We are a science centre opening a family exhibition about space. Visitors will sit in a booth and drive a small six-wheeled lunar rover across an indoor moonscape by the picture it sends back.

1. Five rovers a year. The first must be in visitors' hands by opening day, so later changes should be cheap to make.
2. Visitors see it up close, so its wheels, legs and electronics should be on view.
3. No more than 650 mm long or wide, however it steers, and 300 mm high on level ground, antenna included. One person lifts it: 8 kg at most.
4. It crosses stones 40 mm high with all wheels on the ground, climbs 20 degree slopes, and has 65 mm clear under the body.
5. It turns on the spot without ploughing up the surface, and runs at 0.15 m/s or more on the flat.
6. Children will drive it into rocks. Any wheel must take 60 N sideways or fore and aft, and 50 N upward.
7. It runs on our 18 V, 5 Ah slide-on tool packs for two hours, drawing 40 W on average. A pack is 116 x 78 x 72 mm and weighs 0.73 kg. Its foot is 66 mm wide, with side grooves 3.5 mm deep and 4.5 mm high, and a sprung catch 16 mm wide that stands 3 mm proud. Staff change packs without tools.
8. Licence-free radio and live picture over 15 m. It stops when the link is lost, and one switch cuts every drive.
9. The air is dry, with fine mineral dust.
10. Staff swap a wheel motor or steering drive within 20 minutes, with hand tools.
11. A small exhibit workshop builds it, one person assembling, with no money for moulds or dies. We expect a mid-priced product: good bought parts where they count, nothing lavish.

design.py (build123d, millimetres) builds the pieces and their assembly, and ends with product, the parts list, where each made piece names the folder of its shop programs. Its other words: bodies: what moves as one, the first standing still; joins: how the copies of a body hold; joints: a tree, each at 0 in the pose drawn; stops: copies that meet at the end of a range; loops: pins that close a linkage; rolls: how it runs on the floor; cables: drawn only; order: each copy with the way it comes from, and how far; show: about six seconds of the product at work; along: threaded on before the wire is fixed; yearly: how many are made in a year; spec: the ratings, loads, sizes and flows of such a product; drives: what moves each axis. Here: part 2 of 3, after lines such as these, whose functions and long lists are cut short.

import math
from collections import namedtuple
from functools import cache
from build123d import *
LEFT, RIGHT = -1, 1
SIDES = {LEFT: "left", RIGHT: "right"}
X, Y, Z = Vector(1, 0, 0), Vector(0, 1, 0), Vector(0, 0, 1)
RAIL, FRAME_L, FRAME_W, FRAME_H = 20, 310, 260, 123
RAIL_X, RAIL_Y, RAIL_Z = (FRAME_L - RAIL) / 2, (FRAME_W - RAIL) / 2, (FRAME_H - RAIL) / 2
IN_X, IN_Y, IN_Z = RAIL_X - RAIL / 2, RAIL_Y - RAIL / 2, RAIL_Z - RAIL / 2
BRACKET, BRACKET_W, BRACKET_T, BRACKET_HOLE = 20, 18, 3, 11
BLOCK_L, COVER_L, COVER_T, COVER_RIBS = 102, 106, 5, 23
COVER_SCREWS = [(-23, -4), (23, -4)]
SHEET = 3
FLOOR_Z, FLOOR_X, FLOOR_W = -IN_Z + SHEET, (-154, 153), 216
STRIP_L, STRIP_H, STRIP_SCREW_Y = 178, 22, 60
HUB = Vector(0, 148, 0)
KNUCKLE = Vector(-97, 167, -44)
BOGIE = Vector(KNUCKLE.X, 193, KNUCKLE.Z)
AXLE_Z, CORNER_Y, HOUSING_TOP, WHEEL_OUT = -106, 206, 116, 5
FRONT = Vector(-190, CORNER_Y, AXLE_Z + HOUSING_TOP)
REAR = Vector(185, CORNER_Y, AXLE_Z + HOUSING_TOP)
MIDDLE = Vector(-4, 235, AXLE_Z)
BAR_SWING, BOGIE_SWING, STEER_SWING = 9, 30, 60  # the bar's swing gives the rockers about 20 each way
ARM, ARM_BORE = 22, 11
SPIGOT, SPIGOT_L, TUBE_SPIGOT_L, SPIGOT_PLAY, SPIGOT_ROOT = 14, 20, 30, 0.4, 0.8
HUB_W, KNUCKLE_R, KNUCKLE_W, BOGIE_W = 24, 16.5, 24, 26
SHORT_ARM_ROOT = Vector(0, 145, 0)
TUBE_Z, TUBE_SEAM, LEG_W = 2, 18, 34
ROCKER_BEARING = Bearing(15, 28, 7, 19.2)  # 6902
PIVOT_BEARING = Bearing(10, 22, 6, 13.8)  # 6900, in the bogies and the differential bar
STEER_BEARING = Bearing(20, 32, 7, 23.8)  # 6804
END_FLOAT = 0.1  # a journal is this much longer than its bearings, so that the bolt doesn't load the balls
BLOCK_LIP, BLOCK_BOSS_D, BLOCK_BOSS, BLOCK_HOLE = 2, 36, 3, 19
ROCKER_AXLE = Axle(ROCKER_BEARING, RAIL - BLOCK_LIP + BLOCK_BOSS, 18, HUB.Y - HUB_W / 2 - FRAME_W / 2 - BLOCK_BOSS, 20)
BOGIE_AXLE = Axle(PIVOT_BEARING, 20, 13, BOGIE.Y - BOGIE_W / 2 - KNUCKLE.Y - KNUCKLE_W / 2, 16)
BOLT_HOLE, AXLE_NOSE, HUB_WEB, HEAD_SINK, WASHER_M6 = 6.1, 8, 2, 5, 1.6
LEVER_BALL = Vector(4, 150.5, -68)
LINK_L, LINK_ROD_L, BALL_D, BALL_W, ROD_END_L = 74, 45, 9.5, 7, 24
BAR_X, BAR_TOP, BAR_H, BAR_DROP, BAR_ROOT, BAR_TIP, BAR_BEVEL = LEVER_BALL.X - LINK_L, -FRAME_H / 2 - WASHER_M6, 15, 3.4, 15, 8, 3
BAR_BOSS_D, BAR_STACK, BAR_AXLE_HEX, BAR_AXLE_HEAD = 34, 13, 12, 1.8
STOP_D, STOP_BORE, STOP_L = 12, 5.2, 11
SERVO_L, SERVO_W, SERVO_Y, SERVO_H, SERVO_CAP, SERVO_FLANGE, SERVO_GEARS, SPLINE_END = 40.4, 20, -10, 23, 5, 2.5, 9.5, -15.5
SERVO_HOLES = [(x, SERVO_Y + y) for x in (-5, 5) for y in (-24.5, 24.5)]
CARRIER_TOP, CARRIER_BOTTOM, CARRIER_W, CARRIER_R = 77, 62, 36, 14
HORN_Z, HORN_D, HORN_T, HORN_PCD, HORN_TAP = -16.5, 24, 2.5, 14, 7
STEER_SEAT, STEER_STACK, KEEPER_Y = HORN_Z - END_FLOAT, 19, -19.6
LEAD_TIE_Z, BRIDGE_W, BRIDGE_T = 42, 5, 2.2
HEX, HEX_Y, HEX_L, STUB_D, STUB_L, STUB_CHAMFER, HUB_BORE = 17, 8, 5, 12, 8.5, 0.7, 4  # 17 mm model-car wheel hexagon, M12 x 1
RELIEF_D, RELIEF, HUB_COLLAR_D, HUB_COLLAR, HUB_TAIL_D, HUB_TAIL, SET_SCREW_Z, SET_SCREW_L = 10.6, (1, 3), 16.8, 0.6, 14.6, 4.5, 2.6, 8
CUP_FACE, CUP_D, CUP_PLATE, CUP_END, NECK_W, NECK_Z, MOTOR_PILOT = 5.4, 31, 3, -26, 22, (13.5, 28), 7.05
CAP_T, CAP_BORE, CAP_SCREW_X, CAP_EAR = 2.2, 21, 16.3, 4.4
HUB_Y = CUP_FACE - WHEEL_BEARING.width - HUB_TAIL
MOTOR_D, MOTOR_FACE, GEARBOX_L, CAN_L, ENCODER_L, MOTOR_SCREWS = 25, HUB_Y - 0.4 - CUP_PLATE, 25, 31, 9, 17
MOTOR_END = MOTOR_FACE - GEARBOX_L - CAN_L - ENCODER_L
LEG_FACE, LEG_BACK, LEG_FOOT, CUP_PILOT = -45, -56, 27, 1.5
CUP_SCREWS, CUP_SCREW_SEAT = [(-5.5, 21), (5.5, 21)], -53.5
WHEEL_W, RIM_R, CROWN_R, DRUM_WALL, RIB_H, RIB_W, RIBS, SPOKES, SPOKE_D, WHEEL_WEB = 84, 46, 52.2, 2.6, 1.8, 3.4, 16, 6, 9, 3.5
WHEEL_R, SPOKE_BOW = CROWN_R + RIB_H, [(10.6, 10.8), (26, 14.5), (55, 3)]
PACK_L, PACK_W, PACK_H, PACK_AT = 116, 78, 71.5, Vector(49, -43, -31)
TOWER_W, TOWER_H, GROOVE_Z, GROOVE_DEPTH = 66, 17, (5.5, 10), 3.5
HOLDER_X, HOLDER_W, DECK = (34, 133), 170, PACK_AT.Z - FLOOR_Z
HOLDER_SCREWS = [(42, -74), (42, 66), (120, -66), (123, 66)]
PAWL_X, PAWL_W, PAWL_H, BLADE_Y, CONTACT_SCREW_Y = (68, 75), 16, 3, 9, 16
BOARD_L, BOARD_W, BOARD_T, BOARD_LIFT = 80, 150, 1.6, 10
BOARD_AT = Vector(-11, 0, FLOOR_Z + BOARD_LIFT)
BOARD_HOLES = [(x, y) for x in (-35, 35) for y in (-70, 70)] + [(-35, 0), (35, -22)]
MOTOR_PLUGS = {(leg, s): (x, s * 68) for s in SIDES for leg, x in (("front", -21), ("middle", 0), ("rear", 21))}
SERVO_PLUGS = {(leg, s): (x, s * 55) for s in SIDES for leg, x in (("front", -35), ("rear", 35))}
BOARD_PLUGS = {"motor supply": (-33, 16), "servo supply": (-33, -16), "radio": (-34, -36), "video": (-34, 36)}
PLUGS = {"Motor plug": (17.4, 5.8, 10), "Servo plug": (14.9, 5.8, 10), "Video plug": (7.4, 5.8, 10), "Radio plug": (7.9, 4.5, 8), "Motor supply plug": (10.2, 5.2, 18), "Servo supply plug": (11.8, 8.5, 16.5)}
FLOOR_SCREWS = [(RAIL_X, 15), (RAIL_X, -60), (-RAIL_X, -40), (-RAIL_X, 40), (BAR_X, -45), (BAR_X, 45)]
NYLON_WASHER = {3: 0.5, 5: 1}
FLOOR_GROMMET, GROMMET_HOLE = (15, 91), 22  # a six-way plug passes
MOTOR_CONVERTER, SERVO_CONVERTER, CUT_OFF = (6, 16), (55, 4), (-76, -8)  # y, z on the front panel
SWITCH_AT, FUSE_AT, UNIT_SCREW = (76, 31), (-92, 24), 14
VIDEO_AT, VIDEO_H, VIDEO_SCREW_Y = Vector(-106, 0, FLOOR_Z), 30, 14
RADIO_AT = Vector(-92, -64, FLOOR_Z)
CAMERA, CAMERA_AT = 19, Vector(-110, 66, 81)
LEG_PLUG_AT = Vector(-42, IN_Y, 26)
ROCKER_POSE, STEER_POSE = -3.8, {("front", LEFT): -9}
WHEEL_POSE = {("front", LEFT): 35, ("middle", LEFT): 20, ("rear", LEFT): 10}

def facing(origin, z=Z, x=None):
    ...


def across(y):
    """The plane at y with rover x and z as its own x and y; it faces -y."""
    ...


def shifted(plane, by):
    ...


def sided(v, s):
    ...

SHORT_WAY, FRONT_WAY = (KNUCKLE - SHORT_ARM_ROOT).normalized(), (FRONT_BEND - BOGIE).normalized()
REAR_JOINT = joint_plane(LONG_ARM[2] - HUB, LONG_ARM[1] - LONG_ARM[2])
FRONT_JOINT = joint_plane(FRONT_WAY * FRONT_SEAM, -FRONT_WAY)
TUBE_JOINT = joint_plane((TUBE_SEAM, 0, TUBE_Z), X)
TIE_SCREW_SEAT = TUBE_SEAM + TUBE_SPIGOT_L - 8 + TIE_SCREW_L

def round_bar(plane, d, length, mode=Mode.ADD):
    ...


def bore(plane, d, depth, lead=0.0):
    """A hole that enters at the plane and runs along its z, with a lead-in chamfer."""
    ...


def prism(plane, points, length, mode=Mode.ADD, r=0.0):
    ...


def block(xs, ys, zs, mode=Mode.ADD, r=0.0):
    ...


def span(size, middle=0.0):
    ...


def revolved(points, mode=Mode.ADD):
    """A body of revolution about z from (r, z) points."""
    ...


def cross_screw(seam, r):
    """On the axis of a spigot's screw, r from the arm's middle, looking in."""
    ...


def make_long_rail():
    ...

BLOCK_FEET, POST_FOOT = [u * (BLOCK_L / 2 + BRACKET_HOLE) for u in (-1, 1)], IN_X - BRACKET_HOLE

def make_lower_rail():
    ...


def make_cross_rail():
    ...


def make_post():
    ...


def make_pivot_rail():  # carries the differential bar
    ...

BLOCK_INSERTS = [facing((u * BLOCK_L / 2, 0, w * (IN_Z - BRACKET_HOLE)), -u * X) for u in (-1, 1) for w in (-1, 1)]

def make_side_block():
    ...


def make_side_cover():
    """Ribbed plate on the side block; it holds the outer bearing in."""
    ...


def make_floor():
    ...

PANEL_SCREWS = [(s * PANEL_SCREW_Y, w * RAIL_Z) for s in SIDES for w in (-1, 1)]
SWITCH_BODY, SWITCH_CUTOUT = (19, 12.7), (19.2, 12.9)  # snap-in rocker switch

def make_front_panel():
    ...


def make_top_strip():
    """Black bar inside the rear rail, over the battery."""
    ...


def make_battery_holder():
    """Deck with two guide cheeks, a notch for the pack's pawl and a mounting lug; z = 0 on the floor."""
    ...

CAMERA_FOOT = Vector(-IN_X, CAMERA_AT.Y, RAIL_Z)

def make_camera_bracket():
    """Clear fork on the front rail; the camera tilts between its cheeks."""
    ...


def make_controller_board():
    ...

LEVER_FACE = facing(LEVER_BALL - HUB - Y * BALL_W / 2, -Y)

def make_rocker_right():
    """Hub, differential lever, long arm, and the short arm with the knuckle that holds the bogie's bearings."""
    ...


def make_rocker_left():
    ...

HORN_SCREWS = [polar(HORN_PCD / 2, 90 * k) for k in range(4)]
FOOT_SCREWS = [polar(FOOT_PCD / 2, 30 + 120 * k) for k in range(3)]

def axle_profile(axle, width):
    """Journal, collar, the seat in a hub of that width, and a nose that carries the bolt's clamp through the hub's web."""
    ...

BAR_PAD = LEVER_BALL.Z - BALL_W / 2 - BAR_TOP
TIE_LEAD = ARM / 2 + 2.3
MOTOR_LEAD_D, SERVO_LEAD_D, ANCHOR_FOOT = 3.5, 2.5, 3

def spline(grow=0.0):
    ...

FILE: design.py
@cache
def make_servo_case():
    """Shaft down on the z axis; z = 0 is the top of the flange."""
    with BuildPart() as part:
        block(span(SERVO_W), span(SERVO_L, SERVO_Y), (-SERVO_GEARS, SERVO_H), r=2)
        block(span(SERVO_W - 1), span(54.4, SERVO_Y), (-SERVO_FLANGE, 0), r=2)
        round_bar(facing((0, 0, -SERVO_GEARS), -Z), 13, 2)
        bore(facing((0, 0, -SERVO_GEARS - 2)), 6.05, 8)
        for x, y in SERVO_HOLES:
            bore(facing((x, y, 0), -Z), 4.2, SERVO_FLANGE)
    return part.part


SERVO_LEAD = Vector(0, SERVO_Y + SERVO_L / 2 + 1.5, SERVO_H + SERVO_CAP + 6)


@cache
def make_servo_lid():
    """The plastic cover over the servo's board, with its four screws and the lead's boot."""
    top = SERVO_H + SERVO_CAP
    with BuildPart() as part:
        block(span(SERVO_W), span(SERVO_L, SERVO_Y), (SERVO_H, top), r=2)
        fillet(part.edges().group_by(Axis.Z)[-1], 1.2)
        round_bar(facing((0, SERVO_LEAD.Y, SERVO_H + 0.5)), 5.4, SERVO_CAP + 1)
        add(Solid.make_cone(2.4, 2, SERVO_LEAD.Z - top, facing((0, SERVO_LEAD.Y, top))))
        for x in (-7, 7):
            for y in span(SERVO_L - 6, SERVO_Y):
                bore(facing((x, y, top), -Z), 3.2, 1)
    return part.part


@cache
def make_servo_output():
    with BuildPart() as part:
        round_bar(facing((0, 0, -SERVO_GEARS - 2)), 6, 8)
        prism(facing((0, 0, -SERVO_GEARS - 2), -Z, X), spline(), 4)
        bore(facing((0, 0, SPLINE_END)), 3, 7)
    return part.part


@cache
def make_servo_horn():
    """Screwed down on the steering shaft; the servo's spline floats in it endwise."""
    floor = SPLINE_END - HORN_Z - 0.3
    with BuildPart() as part:
        round_bar(Plane.XY, HORN_D, HORN_T)
        round_bar(Plane.XY, 8, 4.5)
        prism(Plane.XY.offset(floor), spline(0.02), 4.5, Mode.SUBTRACT)
        for x, y in [(0, 0), *HORN_SCREWS]:
            bore(facing((x, y, 0)), 3.1, HORN_T)
    return part.part


@cache
def make_gearmotor():
    """Face at z = 0, shaft toward +z; gearbox, motor can, encoder board and magnet."""
    r, can = MOTOR_D / 2, -GEARBOX_L - CAN_L
    with BuildPart() as part:
        revolved([(0, 2.5), (3.5, 2.5), (3.5, 0), (r, 0), (r, -GEARBOX_L), (r - 0.3, -GEARBOX_L), (r - 0.3, can), (r - 1.3, can), (r - 1.3, can - 3.5), (2, can - 3.5), (2, can - 4.5), (7, can - 4.5), (7, can - 7), (0, can - 7)])
        bore(facing((0, 0, 2.5), -Z), 4.02, 10)
        for s in SIDES:
            bore(facing((s * MOTOR_SCREWS / 2, 0, 0), -Z), 3, 4.5)
    return part.part


@cache
def make_encoder_cover():
    r, can, end = MOTOR_D / 2 - 0.3, -GEARBOX_L - CAN_L, MOTOR_END - MOTOR_FACE
    with BuildPart() as part:
        revolved([(r, can), (r, end + 1), (r - 1, end), (2, end), (2, end + 1), (r - 1, end + 1), (r - 1, can)])
        bore(facing((-MOTOR_D, 0, end + 4), X), 4, 2 * MOTOR_D)
    return part.part


@cache
def make_gearmotor_shaft():
    with BuildPart() as part:
        round_bar(Plane.XY.offset(-7.5), HUB_BORE - 0.02, 19.5)
        block((1.5, 3), span(5), (4, 12), Mode.SUBTRACT)
    return part.part


BUTTON = [(88, 27), (90, 2), (96, 2), (113, 25)]
BUTTON_LUG = ((94, 102), span(20), (23, 31))


@cache
def make_battery():
    """Slide-on tool pack, upside down; origin under its leading face."""
    with BuildPart() as bumper:
        block((0, PACK_L), span(PACK_W), (46, PACK_H), r=10)
        fillet(bumper.edges().group_by(Axis.Z)[-1], 6)
        for y in (-19, 19):
            block((PACK_L - 3, PACK_L + 1), span(7, y), (54, PACK_H), Mode.SUBTRACT)
            block((PACK_L - 14, PACK_L), span(7, y), (PACK_H - 2.5, PACK_H), Mode.SUBTRACT)
        for s in SIDES:
            block(span(7, PACK_L - 15), span(5, s * PACK_W / 2), (52, PACK_H), Mode.SUBTRACT)
        block((14, PACK_L - 22), span(PACK_W - 26), (PACK_H - 0.6, PACK_H), Mode.SUBTRACT, r=4)
    with BuildPart() as part:
        block((0.8, PACK_L - 0.8), span(PACK_W - 1.6), (0, 46), r=9)
        # The seam of the case, and a sunk panel in each flank
        block((0, PACK_L), span(PACK_W), span(0.8, 30), Mode.SUBTRACT)
        block((1.4, PACK_L - 1.4), span(PACK_W - 2.8), span(0.8, 30), r=8.4)
        for s in SIDES:
            prism(across(s * (PACK_W / 2 - 0.8) + 0.8), [(20, 33), (101, 33), (96, 44), (20, 44)], 1.6, Mode.SUBTRACT, r=2)
        prism(across(PACK_W / 2), [(97, 0), (PACK_L, 0), (PACK_L, 25)], PACK_W, Mode.SUBTRACT)
        for s in SIDES:
            block((0, 86), sorted((s * TOWER_W / 2, s * PACK_W)), (0, TOWER_H), Mode.SUBTRACT)
            block((0, 86), sorted((s * (TOWER_W / 2 - GROOVE_DEPTH), s * PACK_W)), GROOVE_Z, Mode.SUBTRACT)
            block((0, 16), span(0.8, s * BLADE_Y), (0, 11), Mode.SUBTRACT)
        prism(across(PACK_W / 2), BUTTON, PACK_W, Mode.SUBTRACT, r=3)
        block(*BUTTON_LUG, Mode.SUBTRACT)
        prism(across(PAWL_W / 2), [(PAWL_X[0], 0), (PAWL_X[1] - 1.5, -PAWL_H), (PAWL_X[1], -PAWL_H), (PAWL_X[1], 0)], PAWL_W)
        add(bumper.part)
    return part.part


@cache
def make_battery_buttons():
    """The pack's two release buttons and the bridge between them."""
    with BuildPart() as part:
        prism(across(PACK_W / 2), BUTTON, PACK_W, r=3)
        block((86, PACK_L), span(PACK_W - 10), (0, 22), Mode.SUBTRACT)
        block(*BUTTON_LUG)
    return part.part


@cache
def make_battery_contacts():
    """Terminal block with two blades; in the pack's coordinates."""
    with BuildPart() as part:
        block((-11, 0), span(22), (0, 14))
        block((-11, -1), span(2 * CONTACT_SCREW_Y + 8), (0, 4), r=2)
        for s in SIDES:
            block((0, 14), span(0.8, s * BLADE_Y), (1, 10))
            bore(facing((-6, s * CONTACT_SCREW_Y, 0)), 3.4, 4)
    return part.part


def panel_unit(width, height, depth, fins):
    """A cased module on two M3 holes, with a four-way terminal strip under it."""
    with BuildPart() as part:
        block(span(width), span(height), (0, depth), r=2)
        for k in range(1, fins):
            block(span(3, width * (k / fins - 0.5)), span(height), (0.55 * depth, depth), Mode.SUBTRACT)
        block(span(24), (-height / 2 - 7, -height / 2), (2, 12))
        for s in SIDES:
            bore(facing((s * UNIT_SCREW, 0, 0)), 3, 7)
    return part.part


MOTOR_CONVERTER_H, SERVO_CONVERTER_H, CUT_OFF_H = 48, 30, 36


@cache
def make_motor_converter():
    return panel_unit(46, MOTOR_CONVERTER_H, 22, 8)


@cache
def make_servo_converter():
    return panel_unit(46, SERVO_CONVERTER_H, 22, 6)


@cache
def make_cut_off():
    return panel_unit(44, CUT_OFF_H, 20, 1)


@cache
def make_main_switch():
    with BuildPart() as part:
        block(span(SWITCH_BODY[0]), span(SWITCH_BODY[1]), (-11, 0))
        block(span(21), span(15), (0, 2))
        prism(across(5), [(-8.3, 2), (8.3, 2), (8.3, 5.1), (-8.3, 3.1)], 10)
        for s in SIDES:
            block(span(0.8, s * 3.5), span(4.8), (-17.1, -11))
            x = SWITCH_BODY[0] / 2
            prism(across(2), [(s * x, -SHEET), (s * (x + 0.6), -SHEET), (s * x, -SHEET - 4)], 4)
    return part.part


@cache
def make_fuse_holder():
    with BuildPart() as part:
        revolved([(0, 10), (5.5, 10), (6, 3), (7.5, 3), (7.5, 0), (6, 0), (6, -12), (5, -12), (5, -28), (0, -28)])
        for s in SIDES:
            block(span(0.8, s * 3), span(4), (-34, -28))
    return part.part


@cache
def make_video_transmitter():
    with BuildPart() as part:
        block(span(26), span(40), (0, VIDEO_H), r=2)
        for y in range(-15, 16, 6):
            block((9, 13), span(3, y), (4, VIDEO_H), Mode.SUBTRACT)
        round_bar(Plane.XY.offset(VIDEO_H), 8, 4)
        round_bar(Plane.XY.offset(VIDEO_H + 4), 6.35, 6)  # SMA, 1/4-36
        for s in SIDES:
            bore(facing((0, s * VIDEO_SCREW_Y, 0)), 3, 7)
    return part.part


@cache
def make_antenna():
    with BuildPart() as part:
        revolved([(0, 6.5), (3.175, 6.5), (3.175, 0), (4.6, 0), (4.6, 18), (4, 19), (5, 21), (5, 42), (4.3, 60), (3.6, 100), (3.2, 101), (3.6, 102), (3.4, 110), (2, 113), (0, 113)])
    return part.part


@cache
def make_camera():
    """Looks toward -x."""
    with BuildPart() as part:
        Box(CAMERA - 2, CAMERA, CAMERA)
        chamfer(part.edges().filter_by(Axis.X), 1.5)
        round_bar(facing((0, 0, 0), -X), 11, 12)
        round_bar(facing((-12, 0, 0), -X), 14, 6)
        bore(facing((-18, 0, 0), X), 9, 1, 1)
        for s in SIDES:
            bore(facing((0, s * CAMERA / 2, 0), -s * Y), 2, 4.5)
    return part.part


@cache
def make_receiver():
    with BuildPart() as part:
        block(span(40), span(24), (0, 13), r=2)
        block((10, 18), span(18), (8, 13), Mode.SUBTRACT)
    return part.part


@cache
def make_board_plug(length, width, height):
    """A shrouded socket on z = 0 with its plug in; the plug's rib keys and latches it."""
    with BuildPart() as part:
        block(span(length), span(width), (0, 0.7 * height))
        block(span(length - 1.6), span(width - 1.6), (0.7 * height, height))
        block(span(0.4 * length), (width / 2 - 0.8, width / 2 + 0.4), (0.4 * height, height))
    return part.part


@cache
def make_leg_plug():
    """A mated six-way plug and socket on an adhesive foot, standing on z = 0 and running along y."""
    with BuildPart() as part:
        block(span(18), span(26, -2), (0, 2))
        block(span(18), (-16, 6), (2, 13), r=1)
        block(span(16), (6, 22), (3, 12), r=1)
        block(span(5), (-2, 12), (12, 15))
    return part.part



def root(f, a=0.0, b=1.0):
    """Where f is zero, by secants."""
    fa, fb = f(a), f(b)
    while abs(fb) > 1e-7:
        a, fa, b = b, fb, b - fb * (b - a) / (fb - fa)
        fb = f(b)
    return b


def point(frame, p):
    return (frame * Pos(*p)).position


def direction(frame, v):
    return point(frame, v) - frame.position


def swung(about, angle):
    return Pos(about) * Rot(0, angle, 0) * Pos(-about)


def link_ends(s, rocker, bar):
    return point(Rot(0, rocker, 0), sided(LEVER_BALL, s)), point(Pos(BAR_X, 0, 0) * Rot(0, 0, bar), (0, s * LEVER_BALL.Y, LEVER_BALL.Z))


def link_error(s, rocker, bar):
    a, b = link_ends(s, rocker, bar)
    return (a - b).length - LINK_L


def bar_angle(left_rocker):
    return root(lambda bar: link_error(LEFT, left_rocker, bar))


def rocker_angle(s, bar):
    return root(lambda rocker: link_error(s, rocker, bar))


def stop_gap(x):
    """From the bar's front edge, at full swing, to a post under the right lower rail."""
    post, edge = point(Rot(0, 0, -BAR_SWING), (x - BAR_X, RAIL_Y, 0)), Vector(BAR_ROOT - BAR_TIP, LEVER_BALL.Y).normalized()
    return edge.cross(post + X * BAR_ROOT).Z - STOP_D / 2


STOP_X = root(stop_gap)
BAR_POSE = bar_angle(ROCKER_POSE)
ROCKERS = {s: rocker_angle(s, BAR_POSE) for s in SIDES}
AXLES = {"front": FRONT - Z * HOUSING_TOP, "middle": MIDDLE, "rear": REAR - Z * HOUSING_TOP}
OFFSETS = {"front": Y * WHEEL_OUT, "middle": Vector(), "rear": Y * WHEEL_OUT}


def axle_height(pose, leg, s):
    bogie = swung(BOGIE, 0 if leg == "rear" else pose[s])
    return point(Rot(pose["roll"], pose["pitch"], 0) * Rot(0, ROCKERS[s], 0) * bogie, sided(AXLES[leg] + OFFSETS[leg], s)).Z


def settle():
    pose = {"roll": 0, "pitch": 0, LEFT: 0, RIGHT: 0}
    pairs = {"roll": (("rear", LEFT), ("rear", RIGHT)), "pitch": (("rear", LEFT), ("front", LEFT)), LEFT: (("middle", LEFT), ("front", LEFT)), RIGHT: (("middle", RIGHT), ("rear", RIGHT))}
    for _ in range(12):
        for key, (a, b) in pairs.items():
            pose[key] = root(lambda v: axle_height({**pose, key: v}, *a) - axle_height({**pose, key: v}, *b))
    return pose


POSE = settle()
RIDE = WHEEL_R + 0.3 - axle_height(POSE, "rear", LEFT)
BODY = Pos(0, 0, RIDE) * Rot(POSE["roll"], POSE["pitch"], 0)
ON_ROCKER = {s: BODY * Rot(0, ROCKERS[s], 0) for s in SIDES}
ON_BOGIE = {s: ON_ROCKER[s] * swung(BOGIE, POSE[s]) for s in SIDES}
ON_BAR = BODY * Pos(BAR_X, 0, BAR_TOP) * Rot(0, 0, BAR_POSE)
OUTBOARD = {RIGHT: Rot(0, 0, 0), LEFT: Rot(0, 0, 180)}


def leg_link(leg, s):
    """The body that carries a leg, and its frame."""
    return (f"{SIDES[s]} rocker", ON_ROCKER[s]) if leg == "rear" else (f"{SIDES[s]} bogie", ON_BOGIE[s])


def axle_frame(leg, s):
    """On the axle under the steering axis, +y outboard, steered with its carrier."""
    return leg_link(leg, s)[1] * Pos(sided(AXLES[leg], s)) * Rot(0, 0, STEER_POSE.get((leg, s), 0)) * OUTBOARD[s]


def wheel_frame(leg, s):
    return axle_frame(leg, s) * Pos(OFFSETS[leg])


def motor_body(leg, s):
    return leg_link(leg, s)[0] if leg == "middle" else f"{leg} {SIDES[s]} carrier"


# Putting it together: each copy gets its place, its body and its step.
# Screws that clamp metal on metal, and the set screws, go in with thread locker. None is used on or near the acrylic,
# which it would crack: those screws sit on nylon washers and are drawn to 0.5 N m (M5) or 0.15 N m (M3).
# The arms' spigots are bedded in epoxy, and cure with the three axles of their side on a flat table.

PLACES, BODIES, JOINS, DRIVEN, NAMED = {}, {"frame": []}, [], {}, {}
FLIP = Rot(180, 0, 0)


def at(origin, z=Z, x=None):
    return Location(facing(origin, z, x))


def on_side(plane, s):
    return at(sided(plane.origin, s), sided(plane.z_dir, s), sided(plane.x_dir, s))


def place(piece, body, where):
    PLACES.setdefault(piece, []).append(where)
    BODIES.setdefault(body, []).append(name := f"{piece}-{len(PLACES[piece])}")
    return name


def rounded(v):
    return [round(c, 6) for c in v]


class Group:
    """Pieces that are put together aside; the outermost group is the rover."""

    def __init__(self, name, body="frame"):
        self.name, self.body, self.steps = name, body, []

    def step(self, names, way=None, travel=20):
        self.steps.append({"put": names, "from": rounded(way), "travel": travel} if way and self.steps else {"put": names})

    def put(self, piece, where, travel=20, way=Z, body=None, join=None):
        """One copy, coming from its own +z unless told otherwise."""
        name = place(piece, body or self.body, where)
        self.step([name], direction(where, way), travel)
        if join:
            JOINS.append([name, *join])
        return name

    def put_all(self, piece, wheres, travel=20, way=Z, body=None, join=None):
        """Copies that all come from the same side."""
        names = [place(piece, body or self.body, where) for where in wheres]
        self.step(names, direction(wheres[0], way), travel)
        JOINS.extend([name, *join] for name in names if join)
        return names

    def way_in(self, frame, *moves):
        """Gives the last step several straight moves, from its place outward."""
        self.steps[-1] = {"put": self.steps[-1]["put"], "path": [rounded(direction(frame, move)) for move in moves]}

    def mount(self, group, way, travel):
        self.steps.append({"group": group.name, "steps": group.steps})
        self.steps.append({"put": ["@" + group.name], "from": rounded(way), "travel": travel} if len(self.steps) > 1 else {"put": ["@" + group.name]})

    def bearing(self, kind, where, inner_body, housing=None, outer_body=None):
        """Both rings of a bearing, coming from its own +z."""
        rings = [place(f"{kind} bearing outer ring", outer_body or self.body, where), place(f"{kind} bearing inner ring", inner_body, where)]
        self.step(rings, direction(where, Z), 40)
        if housing:
            JOINS.append([rings[0], housing, "press"])
        return rings

    def bearing_pair(self, face, stack, inner_body, housing):
        """One from each side against the shoulder, under a face that looks along its +z."""
        for where in (face * Pos(0, 0, -PIVOT_BEARING.width), face * Pos(0, 0, PIVOT_BEARING.width - stack) * FLIP):
            self.bearing("Pivot", where, inner_body, housing)

    def tie(self, piece, body, where, round_copy):
        name = place(piece, body, where)
        self.steps.append({"put": [name], "in_place": "tied"})
        JOINS.append([name, round_copy, "tie"])

    def sheet_screws(self, wheres):
        """M3 screws on nylon washers through the acrylic; each place looks away from the sheet."""
        self.put_all("Nylon washer M3", wheres)
        self.put_all("Button screw M3x8", [where * Pos(0, 0, NYLON_WASHER[3]) for where in wheres])


class Rail(Group):
    """A length of profile; its nuts slide in from one end before it is fitted, and their spring balls keep them in place."""

    def __init__(self, piece, middle, along, length):
        super().__init__(f"{piece.lower()} {len(PLACES.get(piece, [])) + 1} with nuts")
        self.along, self.nuts = along, []
        self.copy = self.put(piece, BODY * at(middle, along, X if along is Z else Z))
        self.step(self.nuts, direction(BODY, along), length + 10)

    def nut(self, spot, out):
        self.nuts.append(place("Slot nut", "frame", BODY * at(spot, out, self.along)))

    def screw(self, group, spot, out, aside=None):
        """An M5 screw through 3 mm into a nut under this spot of the rail's face; aside: the way clear of a corner."""
        self.nut(spot, out)
        group.put("Frame screw", BODY * at(spot + out * BRACKET_T, out), 20)
        if aside:
            group.way_in(BODY, out * 20, aside * 60)

    def sheet_screw(self, group, spot, out):
        """The same through the acrylic, on a nylon washer."""
        self.nut(spot, out)
        group.put("Nylon washer M5", BODY * at(spot + out * SHEET, out), 20)
        group.put("Frame screw", BODY * at(spot + out * (SHEET + NYLON_WASHER[5]), out), 20)


def rail_bolt(group, spot, out):
    """An M5 bolt on a washer, through a hole in a lower rail."""
    group.put("Washer M5", BODY * at(spot, out))
    group.put("Rail bolt", BODY * at(spot + out, out), 40)


def fit_bracket(group, corner, u, w, rail_u=None):
    """A corner bracket with legs along u and w, screwed to the rail that its leg u lies on."""
    group.put("Corner bracket", BODY * at(corner, w, u), 15, Vector(1, 0, 1).normalized())
    if rail_u:
        rail_u.screw(group, corner + u * BRACKET_HOLE, w, Z if abs(u.Z) < 0.5 else None)


def rail_frame(group, w):
    """The lower (w = -1) or upper (w = 1) rectangle of rails."""
    z = w * RAIL_Z
    crosses = {u: Rail("Cross rail", (u * RAIL_X, 0, z), Y, FRAME_W) for u in (-1, 1)}
    longs = {s: Rail("Long rail" if w > 0 else "Lower rail", (0, s * RAIL_Y, z), X, 2 * IN_X) for s in SIDES}
    for part in (crosses[1], *longs.values(), crosses[-1]):
        group.mount(part, direction(BODY, Z), 30)
    for u in crosses:
        for s in SIDES:
            corner = Vector(u * IN_X, s * IN_Y, z)
            fit_bracket(group, corner, -u * X, -s * Y, longs[s])
            crosses[u].screw(group, corner - s * Y * BRACKET_HOLE, -u * X, Z)
    return crosses, longs


def fit_differential(rover, low_rails):
    bar = Group("differential", "differential bar")
    NAMED["bar"] = bar.put("Differential bar", ON_BAR)
    bar.bearing_pair(ON_BAR, BAR_STACK, "frame", NAMED["bar"])
    axis = BODY * Pos(BAR_X, 0, 0)
    bar.put("Bar axle", axis * Pos(0, 0, BAR_TOP) * FLIP, 30, body="frame")
    bar.put("Washer M6", axis * Pos(0, 0, BAR_TOP), body="frame")
    rover.mount(bar, direction(BODY, -Z), 40)
    rover.put("Large washer M6", axis * Pos(0, 0, -IN_Z))
    rover.put("Bar screw", axis * Pos(0, 0, WASHER_M6 - IN_Z), 45)
    # The tip of each stop's screw stands in a hole of the rail, which locates it
    for s in SIDES:
        foot = Vector(STOP_X, s * RAIL_Y, -FRAME_H / 2)
        low_rails[s].nut(foot, -Z)
        NAMED["stop", s] = rover.put("Stop post", BODY * at(foot, -Z))
        rover.put("Stop screw", BODY * at(foot - Z * STOP_L, -Z), 30)


# Where the corners' leads are tied to the floor (x, y and the face)
ANCHORS = {("front", "motor"): (-80, 100, Z), ("front", "servo"): (-80, 85, Z), ("rear", "servo"): (52, 98, Z), ("rear", "motor"): (62, 91, -Z)}


def anchor_foot(leg, kind):
    x, y, face = ANCHORS[leg, kind]
    return Vector(x, y, FLOOR_Z - SHEET / 2) + face * SHEET / 2, face


def equipped_floor():
    group, under = Group("floor"), FLOOR_Z - SHEET
    floor = group.put("Floor", BODY * Pos(0, 0, under))
    group.put_all("Grommet", [BODY * Pos(FLOOR_GROMMET[0], s * FLOOR_GROMMET[1], under) for s in SIDES], 10, join=(floor, "snap"))
    holder = Group("battery holder")
    NAMED["holder"] = holder.put("Battery holder", BODY * Pos(0, 0, FLOOR_Z))
    spots = [BODY * Pos(PACK_AT + Vector(-6, s * CONTACT_SCREW_Y, 0)) for s in SIDES]
    holder.put_all("Short insert M3", spots, join=(NAMED["holder"], "press"))
    holder.put("Battery contacts", BODY * Pos(PACK_AT))
    holder.put_all("Button screw M3x8", [p * Pos(0, 0, 4) for p in spots])
    group.mount(holder, direction(BODY, Z), 20)
    group.put_all("Button screw M4x16", [BODY * Pos(x, y, FLOOR_Z + DECK - 3) for x, y in HOLDER_SCREWS], 40)
    group.put_all("Washer M4", [BODY * Pos(x, y, under) * FLIP for x, y in HOLDER_SCREWS])
    group.put_all("Lock nut M4", [BODY * Pos(x, y, under - 0.8) * FLIP for x, y in HOLDER_SCREWS])
    posts = [BODY * Pos(BOARD_AT.X + x, BOARD_AT.Y + y, FLOOR_Z) for x, y in BOARD_HOLES]
    group.put_all("Standoff", posts)
    group.sheet_screws([p * Pos(0, 0, -SHEET) * FLIP for p in posts])
    board = Group("controller")
    name = board.put("Controller board", BODY * Pos(BOARD_AT))
    sockets = [("Motor plug", spot, 0) for spot in MOTOR_PLUGS.values()] + [("Servo plug", spot, 90) for spot in SERVO_PLUGS.values()]
    for piece, spot, turn in sockets + [(f"{kind.capitalize()} plug", spot, 90) for kind, spot in BOARD_PLUGS.items()]:
        board.put(piece, BODY * Pos(BOARD_AT + Vector(*spot, BOARD_T)) * Rot(0, 0, turn), 30, join=(name, "solder"))
    group.mount(board, direction(BODY, Z), 30)
    group.put_all("Button screw M3x6", [p * Pos(0, 0, BOARD_LIFT + BOARD_T) for p in posts])
    group.put("Video transmitter", BODY * Pos(VIDEO_AT))
    group.sheet_screws([BODY * Pos(VIDEO_AT + Vector(0, s * VIDEO_SCREW_Y, -SHEET)) * FLIP for s in SIDES])
    group.put("Radio receiver", BODY * Pos(RADIO_AT), join=(floor, "glue"))
    for leg, kind in ANCHORS:
        foot, face = anchor_foot(leg, kind)
        group.put_all(f"{kind.capitalize()} lead anchor", [BODY * at(sided(foot, s), face, X) for s in SIDES], 10, join=(floor, "glue"))
    return group


def leg_plug_frame(s):
    return BODY * at(sided(LEG_PLUG_AT, s), -s * Y, s * X)


def block_brackets(group, s, w):
    """The upper (w = 1) or lower pair on a side block's ends."""
    for u in (-1, 1):
        corner = Vector(u * BLOCK_L / 2, s * RAIL_Y, w * IN_Z)
        fit_bracket(group, corner, u * X, -w * Z)
        group.put("Block screw", BODY * at(corner - w * Z * BRACKET_HOLE + u * X * BRACKET_T, u * X), 14)


def side_block(s):
    group, middle = Group(f"{SIDES[s]} side block"), BODY * Pos(0, s * RAIL_Y, 0) * OUTBOARD[s]
    name = group.put("Side block", middle)
    for plane in BLOCK_INSERTS:
        group.put("Insert M5", middle * Location(plane) * FLIP, join=(name, "press"))
    group.put_all("Insert M3", [middle * at((x, RAIL / 2, z), Y) for x, z in COVER_SCREWS], join=(name, "press"))
    inner = middle * at((0, BLOCK_LIP - RAIL / 2, 0), Y)
    group.bearing("Rocker", inner, f"{SIDES[s]} rocker", name)
    group.put("Pivot spacer", inner * Pos(0, 0, ROCKER_BEARING.width), 30)
    group.bearing("Rocker", inner * Pos(0, 0, ROCKER_AXLE.stack - ROCKER_BEARING.width), f"{SIDES[s]} rocker", name)
    group.put("Side cover", middle * Pos(0, RAIL / 2, 0), way=Y)
    group.put_all("Countersunk screw M3x10", [middle * at((x, RAIL / 2 + COVER_T, z), Y) for x, z in COVER_SCREWS])
    block_brackets(group, s, 1)
    group.put("Leg plug", leg_plug_frame(s), join=(name, "glue"))
    return group


PANEL = BODY * at((-FRAME_L / 2 - SHEET, 0, 0), X, Y)


def equipped_panel():
    group = Group("front panel")
    panel = group.put("Front panel", PANEL)
    for piece, (y, z) in (("Motor converter", MOTOR_CONVERTER), ("Servo converter", SERVO_CONVERTER), ("Cut-off module", CUT_OFF)):
        group.put(piece, PANEL * Pos(y, z, SHEET))
        group.sheet_screws([PANEL * Pos(y + s * UNIT_SCREW, z, 0) * FLIP for s in SIDES])
    group.put("Main switch", PANEL * Pos(*SWITCH_AT, 0) * FLIP, 25, join=(panel, "snap"))
    group.put("Fuse holder", PANEL * Pos(*FUSE_AT, 0) * FLIP, 40)
    group.put("Fuse holder nut", PANEL * Pos(*FUSE_AT, SHEET), 40)
    return group

def build_body(rover):
    up, pivot_rail = direction(BODY, Z), Rail("Pivot rail", (BAR_X, 0, -RAIL_Z), Y, 2 * IN_Y)
    low_crosses, low_longs = rail_frame(rover, -1)
    rover.mount(pivot_rail, up, 30)
    for s in SIDES:
        rail_bolt(rover, Vector(BAR_X, s * FRAME_W / 2, -RAIL_Z), s * Y)
    rover.mount(equipped_floor(), up, 30)
    for x, y in FLOOR_SCREWS:
        (pivot_rail if x == BAR_X else low_crosses[1 if x > 0 else -1]).sheet_screw(rover, Vector(x, y, -IN_Z), Z)
    # Blocks and post go on the upper frame first, while a driver still reaches their upper screws from below
    top = Group("upper frame")
    crosses, longs = rail_frame(top, 1)
    top.put("Top strip", BODY * Pos(IN_X, 0, RAIL_Z), 30)
    for s in SIDES:
        crosses[1].screw(top, Vector(IN_X, s * STRIP_SCREW_Y, RAIL_Z), -X)
    top.put("Camera bracket", BODY * Pos(CAMERA_FOOT), way=X)
    crosses[-1].screw(top, CAMERA_FOOT, X)
    # The camera's tilt is set once and clamped by its two screws; it has no joint here
    top.put("Camera", BODY * Pos(CAMERA_AT))
    for s in SIDES:
        top.put("Camera screw", BODY * at(CAMERA_AT + s * Y * (CAMERA / 2 + SHEET), s * Y))
    for s in SIDES:
        top.mount(side_block(s), -up, 30)
        for x in BLOCK_FEET:
            longs[s].screw(top, Vector(x, s * RAIL_Y, IN_Z), -Z)
        block_brackets(top, s, -1)
    post, posts = Rail("Post", (RAIL_X, -RAIL_Y, 0), Z, 2 * IN_Z), Group("post with brackets")
    posts.mount(post, up, 30)
    for w in (-1, 1):
        fit_bracket(posts, Vector(IN_X, -RAIL_Y, w * IN_Z), -w * Z, -X, post)
    top.mount(posts, -up, 30)
    longs[LEFT].screw(top, Vector(POST_FOOT, -RAIL_Y, IN_Z), -Z, -Y)  # its key passes through the lower bracket's empty hole
    rover.mount(top, up, 30)
    for x, s in [(x, s) for x in BLOCK_FEET for s in SIDES] + [(POST_FOOT, LEFT)]:
        rover.put("Square nut", BODY * Pos(x, s * RAIL_Y, BRACKET_T - IN_Z))
        rover.way_in(BODY, X * math.copysign(14, -1 if x == POST_FOOT else x), Z * 5, s * Y * 60)
        rail_bolt(rover, Vector(x, s * RAIL_Y, -FRAME_H / 2), -Z)
    fit_differential(rover, low_longs)
    rover.mount(equipped_panel(), direction(BODY, -X), 45)
    for y, z in PANEL_SCREWS:
        (crosses if z > 0 else low_crosses)[-1].sheet_screw(rover, Vector(-FRAME_L / 2, y, z), -X)
    rover.put("Antenna", BODY * Pos(VIDEO_AT + Z * (VIDEO_H + 4)))


def fit_drive(group, leg, s):
    """Motor, cup, hub and wheel on a carrier or middle leg."""
    axle, wheel = wheel_frame(leg, s), f"{leg} {SIDES[s]} wheel"
    spun = axle * Rot(0, WHEEL_POSE.get((leg, s), 0), 0)
    drive = Group(f"{leg} {SIDES[s]} drive", motor_body(leg, s))
    cup = drive.put("Motor cup", axle)
    drive.put_all("Insert M4", [axle * at((x, LEG_FACE - CUP_PILOT, z), -Y) for x, z in CUP_SCREWS], join=(cup, "press"))
    ears = [axle * at((u * CAP_SCREW_X, CUP_FACE, 0), Y) for u in (-1, 1)]
    drive.put_all("Short insert M3", ears, join=(cup, "press"))
    face = axle * at((0, MOTOR_FACE, 0), Y, X)
    DRIVEN[wheel] = [place("Wheel motor", drive.body, face), place("Wheel motor shaft", wheel, spun * at((0, MOTOR_FACE, 0), Y, Z))]
    motor = Group(f"{leg} {SIDES[s]} motor", drive.body)
    motor.step(DRIVEN[wheel] + [place("Encoder cover", drive.body, face)])
    motor.put("Motor sleeve", axle * at((0, CUP_END, 0), -Y), 50, join=(DRIVEN[wheel][0], "press"))
    drive.mount(motor, direction(axle, -Y), 65)
    drive.put_all("Countersunk screw M3x6", [axle * at((u * MOTOR_SCREWS / 2, MOTOR_FACE + CUP_PLATE, 0), Y) for u in (-1, 1)])
    hub = Group(f"{leg} {SIDES[s]} hub", wheel)
    name = hub.put("Wheel hub", spun * at((0, HUB_Y, 0), Y, -X))
    outer, inner = hub.bearing("Wheel", axle * at((0, CUP_FACE, 0), -Y), wheel, cup, drive.body)
    JOINS.append([inner, name, "press"])
    # The set screw stands proud behind the inner ring; it is drawn tight on the shaft's flat through the hole in the cup
    hub.put("Set screw", spun * Pos(0, HUB_Y + SET_SCREW_Z, 1.5 + SET_SCREW_L), 10)
    drive.mount(hub, direction(axle, Y), 25)
    drive.put("Bearing cap", axle * Pos(0, CUP_FACE, 0), 25, Y)
    drive.put_all("Countersunk screw M3x6", [ear * Pos(0, 0, CAP_T) for ear in ears])
    group.mount(drive, direction(axle, Y), 30)
    group.put_all("Cap screw M4x16", [axle * at((x, CUP_SCREW_SEAT, z), -Y) for x, z in CUP_SCREWS], body=drive.body)
    NAMED[wheel] = group.put("Wheel", spun, 70, Y, wheel)
    group.put("Wheel nut", spun * at((0, HEX_Y + HEX_L + WHEEL_WEB, 0), Y, Z), 35, body=wheel)


def corner(leg, s, seam):
    """A steering housing with its servo, carrier and wheel; seam is its spigot's root."""
    (body, link), carrier, axle = leg_link(leg, s), motor_body(leg, s), axle_frame(leg, s)
    top = link * Pos(sided(AXLES[leg] + Z * HOUSING_TOP, s))
    fixed, steered = top * OUTBOARD[s], axle * Pos(0, 0, HOUSING_TOP)
    group = Group(f"{leg} {SIDES[s]} corner", body)
    NAMED[leg, s] = housing = group.put(f"{leg.capitalize()} housing {SIDES[s]}", top)
    group.put_all("Insert M3", [fixed * Pos(x, y, -SERVO_FLANGE) for x, y in SERVO_HOLES], join=(housing, "press"))
    group.put("Short insert M4", link * on_side(cross_screw(seam, SPIGOT / 2), s) * FLIP, 10, join=(housing, "press"))
    keeper = fixed * Pos(0, KEEPER_Y, STEER_SEAT - STEER_STACK) * FLIP
    group.put("Insert M3", keeper, join=(housing, "press"))
    spindle, lower = Group(f"{leg} {SIDES[s]} spindle", carrier), fixed * Pos(0, 0, STEER_SEAT - STEER_STACK)
    spindle.put("Steering shaft", steered * Pos(0, 0, HORN_Z))
    spindle.bearing("Steering", lower, carrier, housing, body)
    spindle.put("Steering spacer", lower * Pos(0, 0, STEER_BEARING.width), 30, body=body)
    spindle.bearing("Steering", lower * Pos(0, 0, STEER_STACK - STEER_BEARING.width), carrier, housing, body)
    spindle.put("Servo horn", steered * Pos(0, 0, HORN_Z))
    spindle.put_all("Button screw M3x8", [steered * Pos(x, y, HORN_Z + HORN_T) for x, y in HORN_SCREWS])
    group.mount(spindle, direction(top, -Z), 35)
    group.put("Large washer M3", keeper)
    group.put("Button screw M3x6", keeper * Pos(0, 0, 0.8))
    leg_copy = group.put("Carrier", axle, 25, -Z, carrier)
    group.put_all("Countersunk screw M4x16", [axle * Pos(x, y, CARRIER_BOTTOM) * FLIP for x, y in FOOT_SCREWS], 25, body=carrier)
    # The spline centres the servo in its pocket before its four screws are drawn tight
    DRIVEN[carrier] = [place("Servo case", body, fixed), place("Servo output", carrier, steered)]
    group.step(DRIVEN[carrier] + [place("Servo lid", body, fixed)], direction(top, Z), 30)
    group.put_all("Button screw M3x8", [fixed * Pos(x, y, 0) for x, y in SERVO_HOLES], 40)
    fit_drive(group, leg, s)
    group.tie("Lead tie", carrier, axle * Pos(0, LEG_BACK + WHEEL_OUT, LEAD_TIE_Z), leg_copy)
    return group


def fit_link(group, s):
    """Two rod ends on a threaded rod, from the lever to the differential bar."""
    near, far = (point(BODY, p) for p in link_ends(s, ROCKERS[s], BAR_POSE))
    along, rocker = (far - near).normalized(), f"{SIDES[s]} rocker"
    link = Group(f"{SIDES[s]} link", f"{SIDES[s]} link")
    rod = at(near, along)
    link.put("Link rod", rod * Pos(0, 0, (LINK_L + LINK_ROD_L) / 2))
    link.put("Nut M4", rod * Pos(0, 0, ROD_END_L), 20, -Z)
    link.put("Nut M4", rod * Pos(0, 0, LINK_L - ROD_END_L) * FLIP, 20, -Z)
    for centre, shank_way, axis, body in ((near, along, direction(BODY, s * Y), rocker), (far, -along, direction(BODY, Z), "differential bar")):
        square = (axis - shank_way * axis.dot(shank_way)).normalized()
        where = at(centre, square, shank_way)
        end = place("Rod end", link.body, where)
        link.step([end, place("Rod end ball", body, at(centre, axis))], -shank_way, 20)
        # A felt ring on each face keeps dust from the ball
        for side_up in (where, where * FLIP):
            link.put("Felt ring", side_up * Pos(0, 0, 2.5), 10, join=(end, "glue"))
    group.mount(link, direction(BODY, s * Y), 30)
    group.put("Button screw M4x16", ON_ROCKER[s] * at(sided(LEVER_BALL + Y * BALL_W / 2, s), s * Y))


LEAD_WAY = (-Y + Z * 0.25).normalized()
TIES = [("rocker", SHORT_ARM_ROOT + SHORT_WAY * along, SHORT_WAY) for along in (42, 84)] + [("bogie", BOGIE + Vector(48, 0, TUBE_Z), -X)]


def lead_side(way):
    return (LEAD_WAY - way * LEAD_WAY.dot(way)).normalized()


def axle_tip(link, s, hub, width, axle):
    """The place of an axle in its hub, looking outboard."""
    return link * at(sided(hub - Y * (width / 2 + axle.gap + axle.stack + END_FLOAT), s), s * Y)


def bolt_pivot(group, body, tip, axle, width, washer):
    """The bolt through an axle; the washer under its nut keeps the journal in the bearings."""
    nose = tip * Pos(0, 0, axle_profile(axle, width)[-1][1])
    group.put("Washer M6", nose, body=body)
    group.put("Pivot bolt", nose * Pos(0, 0, WASHER_M6), 65, body=body)
    group.put(washer, tip * FLIP, 15, body=body)
    group.put("Lock nut M6", tip * Pos(0, 0, -WASHER_M6) * FLIP, 15, body=body)


def suspension(s):
    side, on_rocker, on_bogie = SIDES[s], ON_ROCKER[s], ON_BOGIE[s]
    out, rocker_body, bogie_body = direction(BODY, s * Y), f"{side} rocker", f"{side} bogie"
    rear, front, tube = shifted(REAR_JOINT, HUB), shifted(FRONT_JOINT, BOGIE), shifted(TUBE_JOINT, BOGIE)

    def close_seam(group, link, seam, pair):
        group.put("Button screw M4x10", link * on_side(cross_screw(seam, ARM / 2 - 1), s) * FLIP, 14)
        JOINS.append([*pair, "glue"])

    rocker = Group(f"{side} suspension", rocker_body)
    NAMED["arm", s] = hub = rocker.put(f"Rocker {side}", on_rocker * Pos(sided(HUB, s)))
    rocker.put("Insert M4", on_rocker * on_side(shifted(LEVER_FACE, HUB), s) * FLIP, join=(hub, "press"))
    rocker.bearing_pair(on_rocker * at(sided(KNUCKLE + Y * KNUCKLE_W / 2, s), s * Y), BOGIE_AXLE.stack, bogie_body, hub)
    rocker.put("Rocker axle", axle_tip(on_rocker, s, HUB, HUB_W, ROCKER_AXLE), 30, -Z, join=(hub, "press"))
    rocker.mount(corner("rear", s, rear), direction(on_rocker, sided(-rear.z_dir, s)), 30)
    close_seam(rocker, on_rocker, rear, (NAMED["rear", s], hub))
    fit_link(rocker, s)

    bogie, tip = Group(f"{side} bogie", bogie_body), axle_tip(on_bogie, s, BOGIE, BOGIE_W, BOGIE_AXLE)
    NAMED["knuckle", s] = knuckle = bogie.put(f"Bogie knuckle {side}", on_bogie * Pos(sided(BOGIE, s)))
    bogie.put("Insert M5", on_bogie * on_side(tube.offset(TUBE_SPIGOT_L), s), join=(knuckle, "press"))
    bogie.put("Short insert M4", on_bogie * on_side(cross_screw(tube, SPIGOT / 2), s) * FLIP, 10, join=(knuckle, "press"))
    bogie.put("Bogie axle", tip, 30, -Z, join=(knuckle, "press"))
    bogie.mount(corner("front", s, front), direction(on_bogie, sided(FRONT_WAY, s)), 30)
    close_seam(bogie, on_bogie, front, (NAMED["front", s], knuckle))
    NAMED["leg", s] = bogie.put(f"Middle leg {side}", on_bogie * Pos(sided(BOGIE, s)), 40, X)
    head = on_bogie * on_side(tube.offset(TIE_SCREW_SEAT - TUBE_SEAM), s)
    bogie.put("Washer M5", head * Pos(0, 0, -1))
    bogie.put("Tie screw", head, 85)
    close_seam(bogie, on_bogie, tube, (NAMED["leg", s], knuckle))
    fit_drive(bogie, "middle", s)
    rocker.mount(bogie, out, 40)
    bolt_pivot(rocker, bogie_body, tip, BOGIE_AXLE, BOGIE_W, "Washer M6")
    return rocker


def build_rover():
    rover = Group("rover")
    build_body(rover)
    for s, side in SIDES.items():
        rover.mount(suspension(s), direction(BODY, s * Y), 45)
        bolt_pivot(rover, f"{side} rocker", axle_tip(ON_ROCKER[s], s, HUB, HUB_W, ROCKER_AXLE), ROCKER_AXLE, HUB_W, "Large washer M6")
        rover.put("Countersunk screw M4x20", ON_BAR * Pos(0, s * LEVER_BALL.Y, -BAR_H) * FLIP, 30, body="differential bar")
        rover.put("Lock nut M4", ON_BAR * Pos(0, s * LEVER_BALL.Y, BAR_PAD + BALL_W), body="differential bar")
        rover.way_in(BODY, Z * 8, s * Y * 14, -Z * 140)
        for link, spot, way in TIES:
            frame, on = (ON_ROCKER[s], NAMED["arm", s]) if link == "rocker" else (ON_BOGIE[s], NAMED["leg", s])
            rover.tie("Cable tie", f"{side} {link}", frame * at(sided(spot, s), sided(way, s) * -s, sided(lead_side(way), s)), on)
    # The buttons draw the pack's sprung pawl out of the holder's notch; pawl and buttons are drawn at rest
    pack = [place(piece, "frame", BODY * Pos(PACK_AT)) for piece in ("Battery", "Battery buttons")]
    rover.step(pack, direction(BODY, X), 120)
    JOINS.append([pack[0], NAMED["holder"], "snap"])
    return rover.steps


ORDER = build_rover()


# Axes

def hinge(name, on, moves, frame, origin, axis, **more):
    return {"name": name, "type": "hinge", "on": on, "moves": moves, "at": rounded(point(frame, origin)), "axis": rounded(direction(frame, axis)), **more}


def swing(low, high, pose):
    return [round(low - pose, 2), round(high - pose, 2)]


def axes():
    """Joints, stops, loops and drives. Wheels turn positive when the rover runs camera first."""
    joints, stops, loops, drives = [], [], [], []
    for s, side in SIDES.items():
        rocker, bogie = f"{side} rocker", f"{side} bogie"
        ends = sorted((rocker_angle(s, post * BAR_SWING), post) for post in SIDES)
        joints.append(hinge(rocker, "frame", rocker, BODY, sided(HUB, s), Y, range=swing(ends[0][0], ends[1][0], ROCKERS[s]), holds_by="load", lifted=True))
        stops += [{"joint": rocker, "at": end, "between": [NAMED["bar"], NAMED["stop", post]]} for end, (_, post) in zip(joints[-1]["range"], ends)]
        joints.append(hinge(bogie, rocker, bogie, ON_ROCKER[s], sided(BOGIE, s), Y, range=swing(-BOGIE_SWING, BOGIE_SWING, POSE[s]), holds_by="load", lifted=True))
        stops += [{"joint": bogie, "at": end, "between": [NAMED["knuckle", s], NAMED["arm", s]]} for end in joints[-1]["range"]]
        near, far = link_ends(s, ROCKERS[s], BAR_POSE)
        joints.append({**hinge(f"{side} link", rocker, f"{side} link", BODY, near, Y), "type": "ball"})
        loops.append({"between": [f"{side} link", "differential bar"], "type": "ball", "at": rounded(point(BODY, far)), "axis": rounded(direction(BODY, Z))})
        for leg in AXLES:
            axle, wheel, carrier = axle_frame(leg, s), f"{leg} {side} wheel", motor_body(leg, s)
            if leg != "middle":
                joints.append(hinge(f"{leg} {side} steering", leg_link(leg, s)[0], carrier, axle, Z * (HOUSING_TOP + STEER_SEAT), Z, range=swing(-STEER_SWING, STEER_SWING, STEER_POSE.get((leg, s), 0))))
                # A hobby servo is sold with one torque, that at stall
                drives.append({"joint": f"{leg} {side} steering", "by": DRIVEN[carrier], "rated": 3.92, "peak": 3.92, "speed": 375})
            joints.append(hinge(wheel, carrier, wheel, wheel_frame(leg, s), (0, 0, 0), -s * Y))
            drives.append({"joint": wheel, "by": DRIVEN[wheel], "rated": 0.39, "peak": 0.88, "speed": 210})
    joints.append(hinge("differential", "frame", "differential bar", ON_BAR, (0, 0, 0), Z))
    return joints, stops, loops, drives


JOINTS, STOPS, LOOPS, DRIVES = axes()


# Cables

def cable(d, finish, points, first, last):
    """Through (body, point) pairs, leaving along first and arriving along last."""
    spots = [p for _, p in points]
    ways = [first] + [(b - a) / (b - a).length ** 2 + (c - b) / (c - b).length ** 2 for a, b, c in zip(spots, spots[1:], spots[2:])] + [last]
    return {"d": d, "finish": finish, "through": [[body, rounded(p), rounded(way.normalized())] for (body, p), way in zip(points, ways)]}


def on(body, frame, points, s=RIGHT):
    return [(body, point(frame, sided(p, s))) for p in points]


def inside(points, s=RIGHT):
    return on("frame", BODY, points, s)


def board_plug(piece, spot, above):
    """Down onto a plug of the controller board."""
    return inside([BOARD_AT + Vector(*spot, BOARD_T + z) for z in (above, PLUGS[piece][2])])


UP, DOWN, AFT, AHEAD = (direction(BODY, v) for v in (Z, -Z, X, -X))
# Each lead hangs slack enough for the whole swing of its rocker, bogie and steering before it is tied to the floor
SERVO_WAYS = {"front": ([(-138, 158, 46), (-119, 136, 24), (-100, 112, 14), (-100, 86, 4), (-105, 80, -22)], [(-64, 83, -19), (-50, 63, 2)]),
              "rear": ([(150, 174, 17), (113, 138, 19), (90, 108, 14), (80, 97, -18)], [(32, 90, -20), (26, 68, 3)])}
SERVO_ARCHES = {("front", LEFT): [(9, 3, 60), (28, -18, 57)], ("front", RIGHT): [(6, 3, 48), (24, -16, 46)], **{("rear", s): [(-6, 3, 48), (-24, -16, 28)] for s in SIDES}}
REAR_LOOPS = {RIGHT: [(178, 118, -52), (168, 90, -66), (158, 52, -74), (134, 26, -76), (108, 36, -76), (104, 70, -70)],
              LEFT: [(190, 118, -58), (190, 86, -68), (176, 48, -72), (148, 36, -75), (124, 52, -76), (106, 78, -70)]}


def tied(leg, kind, d):
    """Through an anchor, toward the middle of the floor."""
    foot, face = anchor_foot(leg, kind)
    return [foot + face * (ANCHOR_FOOT + d / 2) + X * math.copysign(3, foot.X) * u for u in (1, -1)]


def leg_cables(s):
    side, black, cables = SIDES[s], "black rubber", []
    rocker, bogie = f"{side} rocker", f"{side} bogie"
    for leg, (before, after) in SERVO_WAYS.items():
        body, link = leg_link(leg, s)
        top = link * Pos(sided(AXLES[leg] + Z * HOUSING_TOP, s))
        arch = on(body, top, [SERVO_LEAD, *SERVO_ARCHES[leg, s]], s)
        way = inside(before + tied(leg, "servo", SERVO_LEAD_D) + after, s)
        cables.append(cable(SERVO_LEAD_D, black, arch + way + board_plug("Servo plug", SERVO_PLUGS[leg, s], 22), direction(top, Z), DOWN))

    def motor_lead(leg, on_leg, onward, first=-Y, last=DOWN):
        """Out of the encoder's cover and up the leg; x as on the rover."""
        axle = wheel_frame(leg, s)
        start = on(motor_body(leg, s), axle, [(s * x, y, z) for x, y, z in on_leg])
        cables.append(cable(MOTOR_LEAD_D, black, start + onward, direction(axle, first), last))

    # A corner's lead loops from the encoder to the tie on its carrier, and flexes only beyond that
    back = LEG_BACK - MOTOR_LEAD_D / 2
    out = [(0, MOTOR_END, 0), (0, MOTOR_END - 11, 11), (0, MOTOR_END, 22), (0, back - 4, 27), (0, back, LEAD_TIE_Z - 3), (0, back, LEAD_TIE_Z + 3)]
    motor_lead("front", out + [(-2, -63, 62), (-4, -66, 80), (20, -69, 90)], on(rocker, ON_ROCKER[s], [(-137, 141, -39), (-96, 142, -24)], s)
               + inside([(-104, 119, -2), (-110, 99, -19), *tied("front", "motor", MOTOR_LEAD_D), (-56, 101, -14), (-38, 82, 9)], s) + board_plug("Motor plug", MOTOR_PLUGS["front", s], 24))
    motor_lead("rear", out + [(0, back - 11, LEAD_TIE_Z + 15)], inside(REAR_LOOPS[s] + [(84, 89, -54), *tied("rear", "motor", MOTOR_LEAD_D), (40, 90, -53), (19, 93, -46), (15, 99, -3), (12, 80, 6)], s)
               + board_plug("Motor plug", MOTOR_PLUGS["rear", s], 22))
    # The middle lead leaves its cover sideways, clear of the differential's lever
    near_hub, near_knuckle, on_tube = (spot + lead_side(way) * TIE_LEAD for _, spot, way in TIES)
    socket_y = LEG_PLUG_AT.Y - 7.5
    motor_lead("middle", [(0.3 - MOTOR_D / 2, MOTOR_END + 4, 0), (-29, -70, 13), (-25, -66, 44)], on(bogie, ON_BOGIE[s], [on_tube + Vector(14, -2, -6), on_tube, on_tube + Vector(-24, 2, 13)], s)
               + on(rocker, ON_ROCKER[s], [(-96, 176, -2), (-115, 154, -23), near_knuckle + Vector(-12, 1.5, -5), near_knuckle, near_hub, (-20, 137, -21), (-26, 145, -53)], s)
               + inside([(-71, 140, -31), (-74, 119, -16), (-58, socket_y, -11), (LEG_PLUG_AT.X, socket_y, LEG_PLUG_AT.Z - 16)], s), -s * X, UP)
    onward = inside([(LEG_PLUG_AT.X, socket_y, LEG_PLUG_AT.Z + 22), (-33, 92, 65), (-14, 71, 47)], s)
    cables.append(cable(MOTOR_LEAD_D, "#e8c51c plastic", onward + board_plug("Motor plug", MOTOR_PLUGS["middle", s], 30), UP, DOWN))
    return cables


def terminal(unit_at, height, k):
    """Terminal k of a panel unit's strip: in plus, in minus, out plus, out minus."""
    return (-FRAME_L / 2 + 12, unit_at[0] - 9 + 6 * k, unit_at[1] - height / 2 - 3.5)


def supply_cables():
    red, black, cables = "#d2401e plastic", "black rubber", []

    def wire(finish, points, first=AFT, last=AHEAD, d=2.6):
        cables.append(cable(d, finish, inside(points), first, last))

    cut_off, motors, servos = ([terminal(unit_at, height, k) for k in range(4)] for unit_at, height in ((CUT_OFF, CUT_OFF_H), (MOTOR_CONVERTER, MOTOR_CONVERTER_H), (SERVO_CONVERTER, SERVO_CONVERTER_H)))
    panel = -FRAME_L / 2 - SHEET
    fuse = [(panel + 34, FUSE_AT[0] + 3 * s, FUSE_AT[1]) for s in SIDES]
    switch = [(panel + 17, SWITCH_AT[0] + 3.5 * s, SWITCH_AT[1]) for s in SIDES]
    contacts = [PACK_AT + Vector(-6, 6 * s, 14) for s in SIDES]
    wire(red, [contacts[0], (36, -60, 4), (0, -78, 26), (-80, -94, 32), fuse[0]], UP)
    wire(red, [fuse[1], (-110, -76, 38), (-118, -50, 57), (-124, -6, 62), (-121, 32, 54), (-116, 56, 34), (-125, 71, 31), switch[0]])
    wire(red, [switch[1], (-116, 84, 28), (-102, 92, -4), (-112, 72, -30), (-127, 20, -34), (-126, -40, -34), (-120, -72, -20), (-128, -85, -27), cut_off[0]])
    wire(black, [contacts[1], (32, -42, 4), (-30, -50, 8), (-100, -72, -12), cut_off[1]], UP)
    for k, finish in enumerate((red, black)):
        wire(finish, [cut_off[2 + k], (-127, -58, -20 - 4 * k), (-124, -36, -14 - 4 * k), (-128, -12 + 4 * k, -12 - 4 * k), motors[k]])
        wire(finish, [motors[k], (-127, 10 + 5 * k, -24 - 2 * k), (-124, 28, -22 - 4 * k), (-129, 42 + 5 * k, -16 - 2 * k), servos[k]])

    def drop(kind, along=0.0):
        """The last two points, down into a plug on the board."""
        top = BOARD_AT + Vector(*BOARD_PLUGS[kind], BOARD_T + PLUGS[f"{kind.capitalize()} plug"][2]) + Y * along
        return [top + Vector(-7, 0, 13), top]

    for k, finish in enumerate((red, black)):
        wire(finish, [motors[2 + k], (-124, 18 + 6 * k, -10), (-100, 28 - 5 * k, 4 + 4 * k), *drop("motor supply", 2.5 - 5 * k)], last=DOWN)
        wire(finish, [servos[2 + k], (-110, 52 + 6 * k, -10), (-84, 12 + 6 * k, -2 - 4 * k), *drop("servo supply", 4 - 4 * k)], last=DOWN)
    wire("#1c4a94 plastic", [motors[0], (-126, -12, -2), (-104, -26, 4), *drop("servo supply", -4)], last=DOWN)
    wire("#e8c51c plastic", [RADIO_AT + Vector(14, 0, 8), (-72, -58, -4), *drop("radio")], UP, DOWN, 2.2)
    wire(red, [*drop("video")[::-1], (-70, 30, 12), (-90, 14, 13), VIDEO_AT + Vector(4, 13, VIDEO_H)], UP, DOWN, 1.8)
    wire("white plastic", [VIDEO_AT + Vector(-5, 14, VIDEO_H), (-104, 26, 18), (-84, 52, 40), (-84, 64, 68), CAMERA_AT + X * (CAMERA / 2 - 1)], UP, AHEAD, 1.8)
    return cables


CABLES = leg_cables(LEFT) + leg_cables(RIGHT) + supply_cables()



def steering(angles):
    """Angles from straight ahead for the front left and front right corner; the rear ones mirror them."""
    return {f"{leg} {side} steering": u * angle - STEER_POSE.get((leg, s), 0) for leg, u in (("front", 1), ("rear", -1)) for (s, side), angle in zip(SIDES.items(), angles)}


def rolled(distance):
    return {"roll": distance, "front right wheel": round(math.degrees(distance / WHEEL_R))}


SPOT_TURN = round(math.degrees(math.atan2(REAR.X, REAR.Y)))
SHOW = [
    {"move": {**rolled(100), **steering((0, 0))}, "seconds": 1},
    {"move": {**rolled(285), "right bogie": -40}, "seconds": 1.5},
    {"move": steering((35, 22)), "seconds": 0.6},
    {"move": steering((-SPOT_TURN, SPOT_TURN)), "seconds": 0.7},
    {"move": {**steering((0, 0)), "left rocker": 12, "left bogie": 15, "right bogie": -20}, "seconds": 1},
    {"move": {**rolled(400), "left rocker": 0, "left bogie": 0, "right bogie": 0}, "seconds": 1.2},
]

if __name__ == "__main__":
    def copies(piece, shape):
        return [where * shape for where in PLACES[piece]]

    assembly = Compound(children=[
        *copies("Long rail", make_long_rail()),  # Long rail
        *copies("Lower rail", make_lower_rail()),  # Lower rail
        *copies("Cross rail", make_cross_rail()),  # Cross rail
        *copies("Post", make_post()),  # Post
        *copies("Pivot rail", make_pivot_rail()),  # Pivot rail
        *copies("Side block", make_side_block()),  # Side block
        *copies("Side cover", make_side_cover()),  # Side cover
        *copies("Floor", make_floor()),  # Floor
        *copies("Front panel", make_front_panel()),  # Front panel
        *copies("Top strip", make_top_strip()),  # Top strip
        *copies("Battery holder", make_battery_holder()),  # Battery holder
        *copies("Camera bracket", make_camera_bracket()),  # Camera bracket
        *copies("Controller board", make_controller_board()),  # Controller board
        *copies("Rocker left", make_rocker_left()),  # Rocker left
        *copies("Rocker right", make_rocker_right()),  # Rocker right
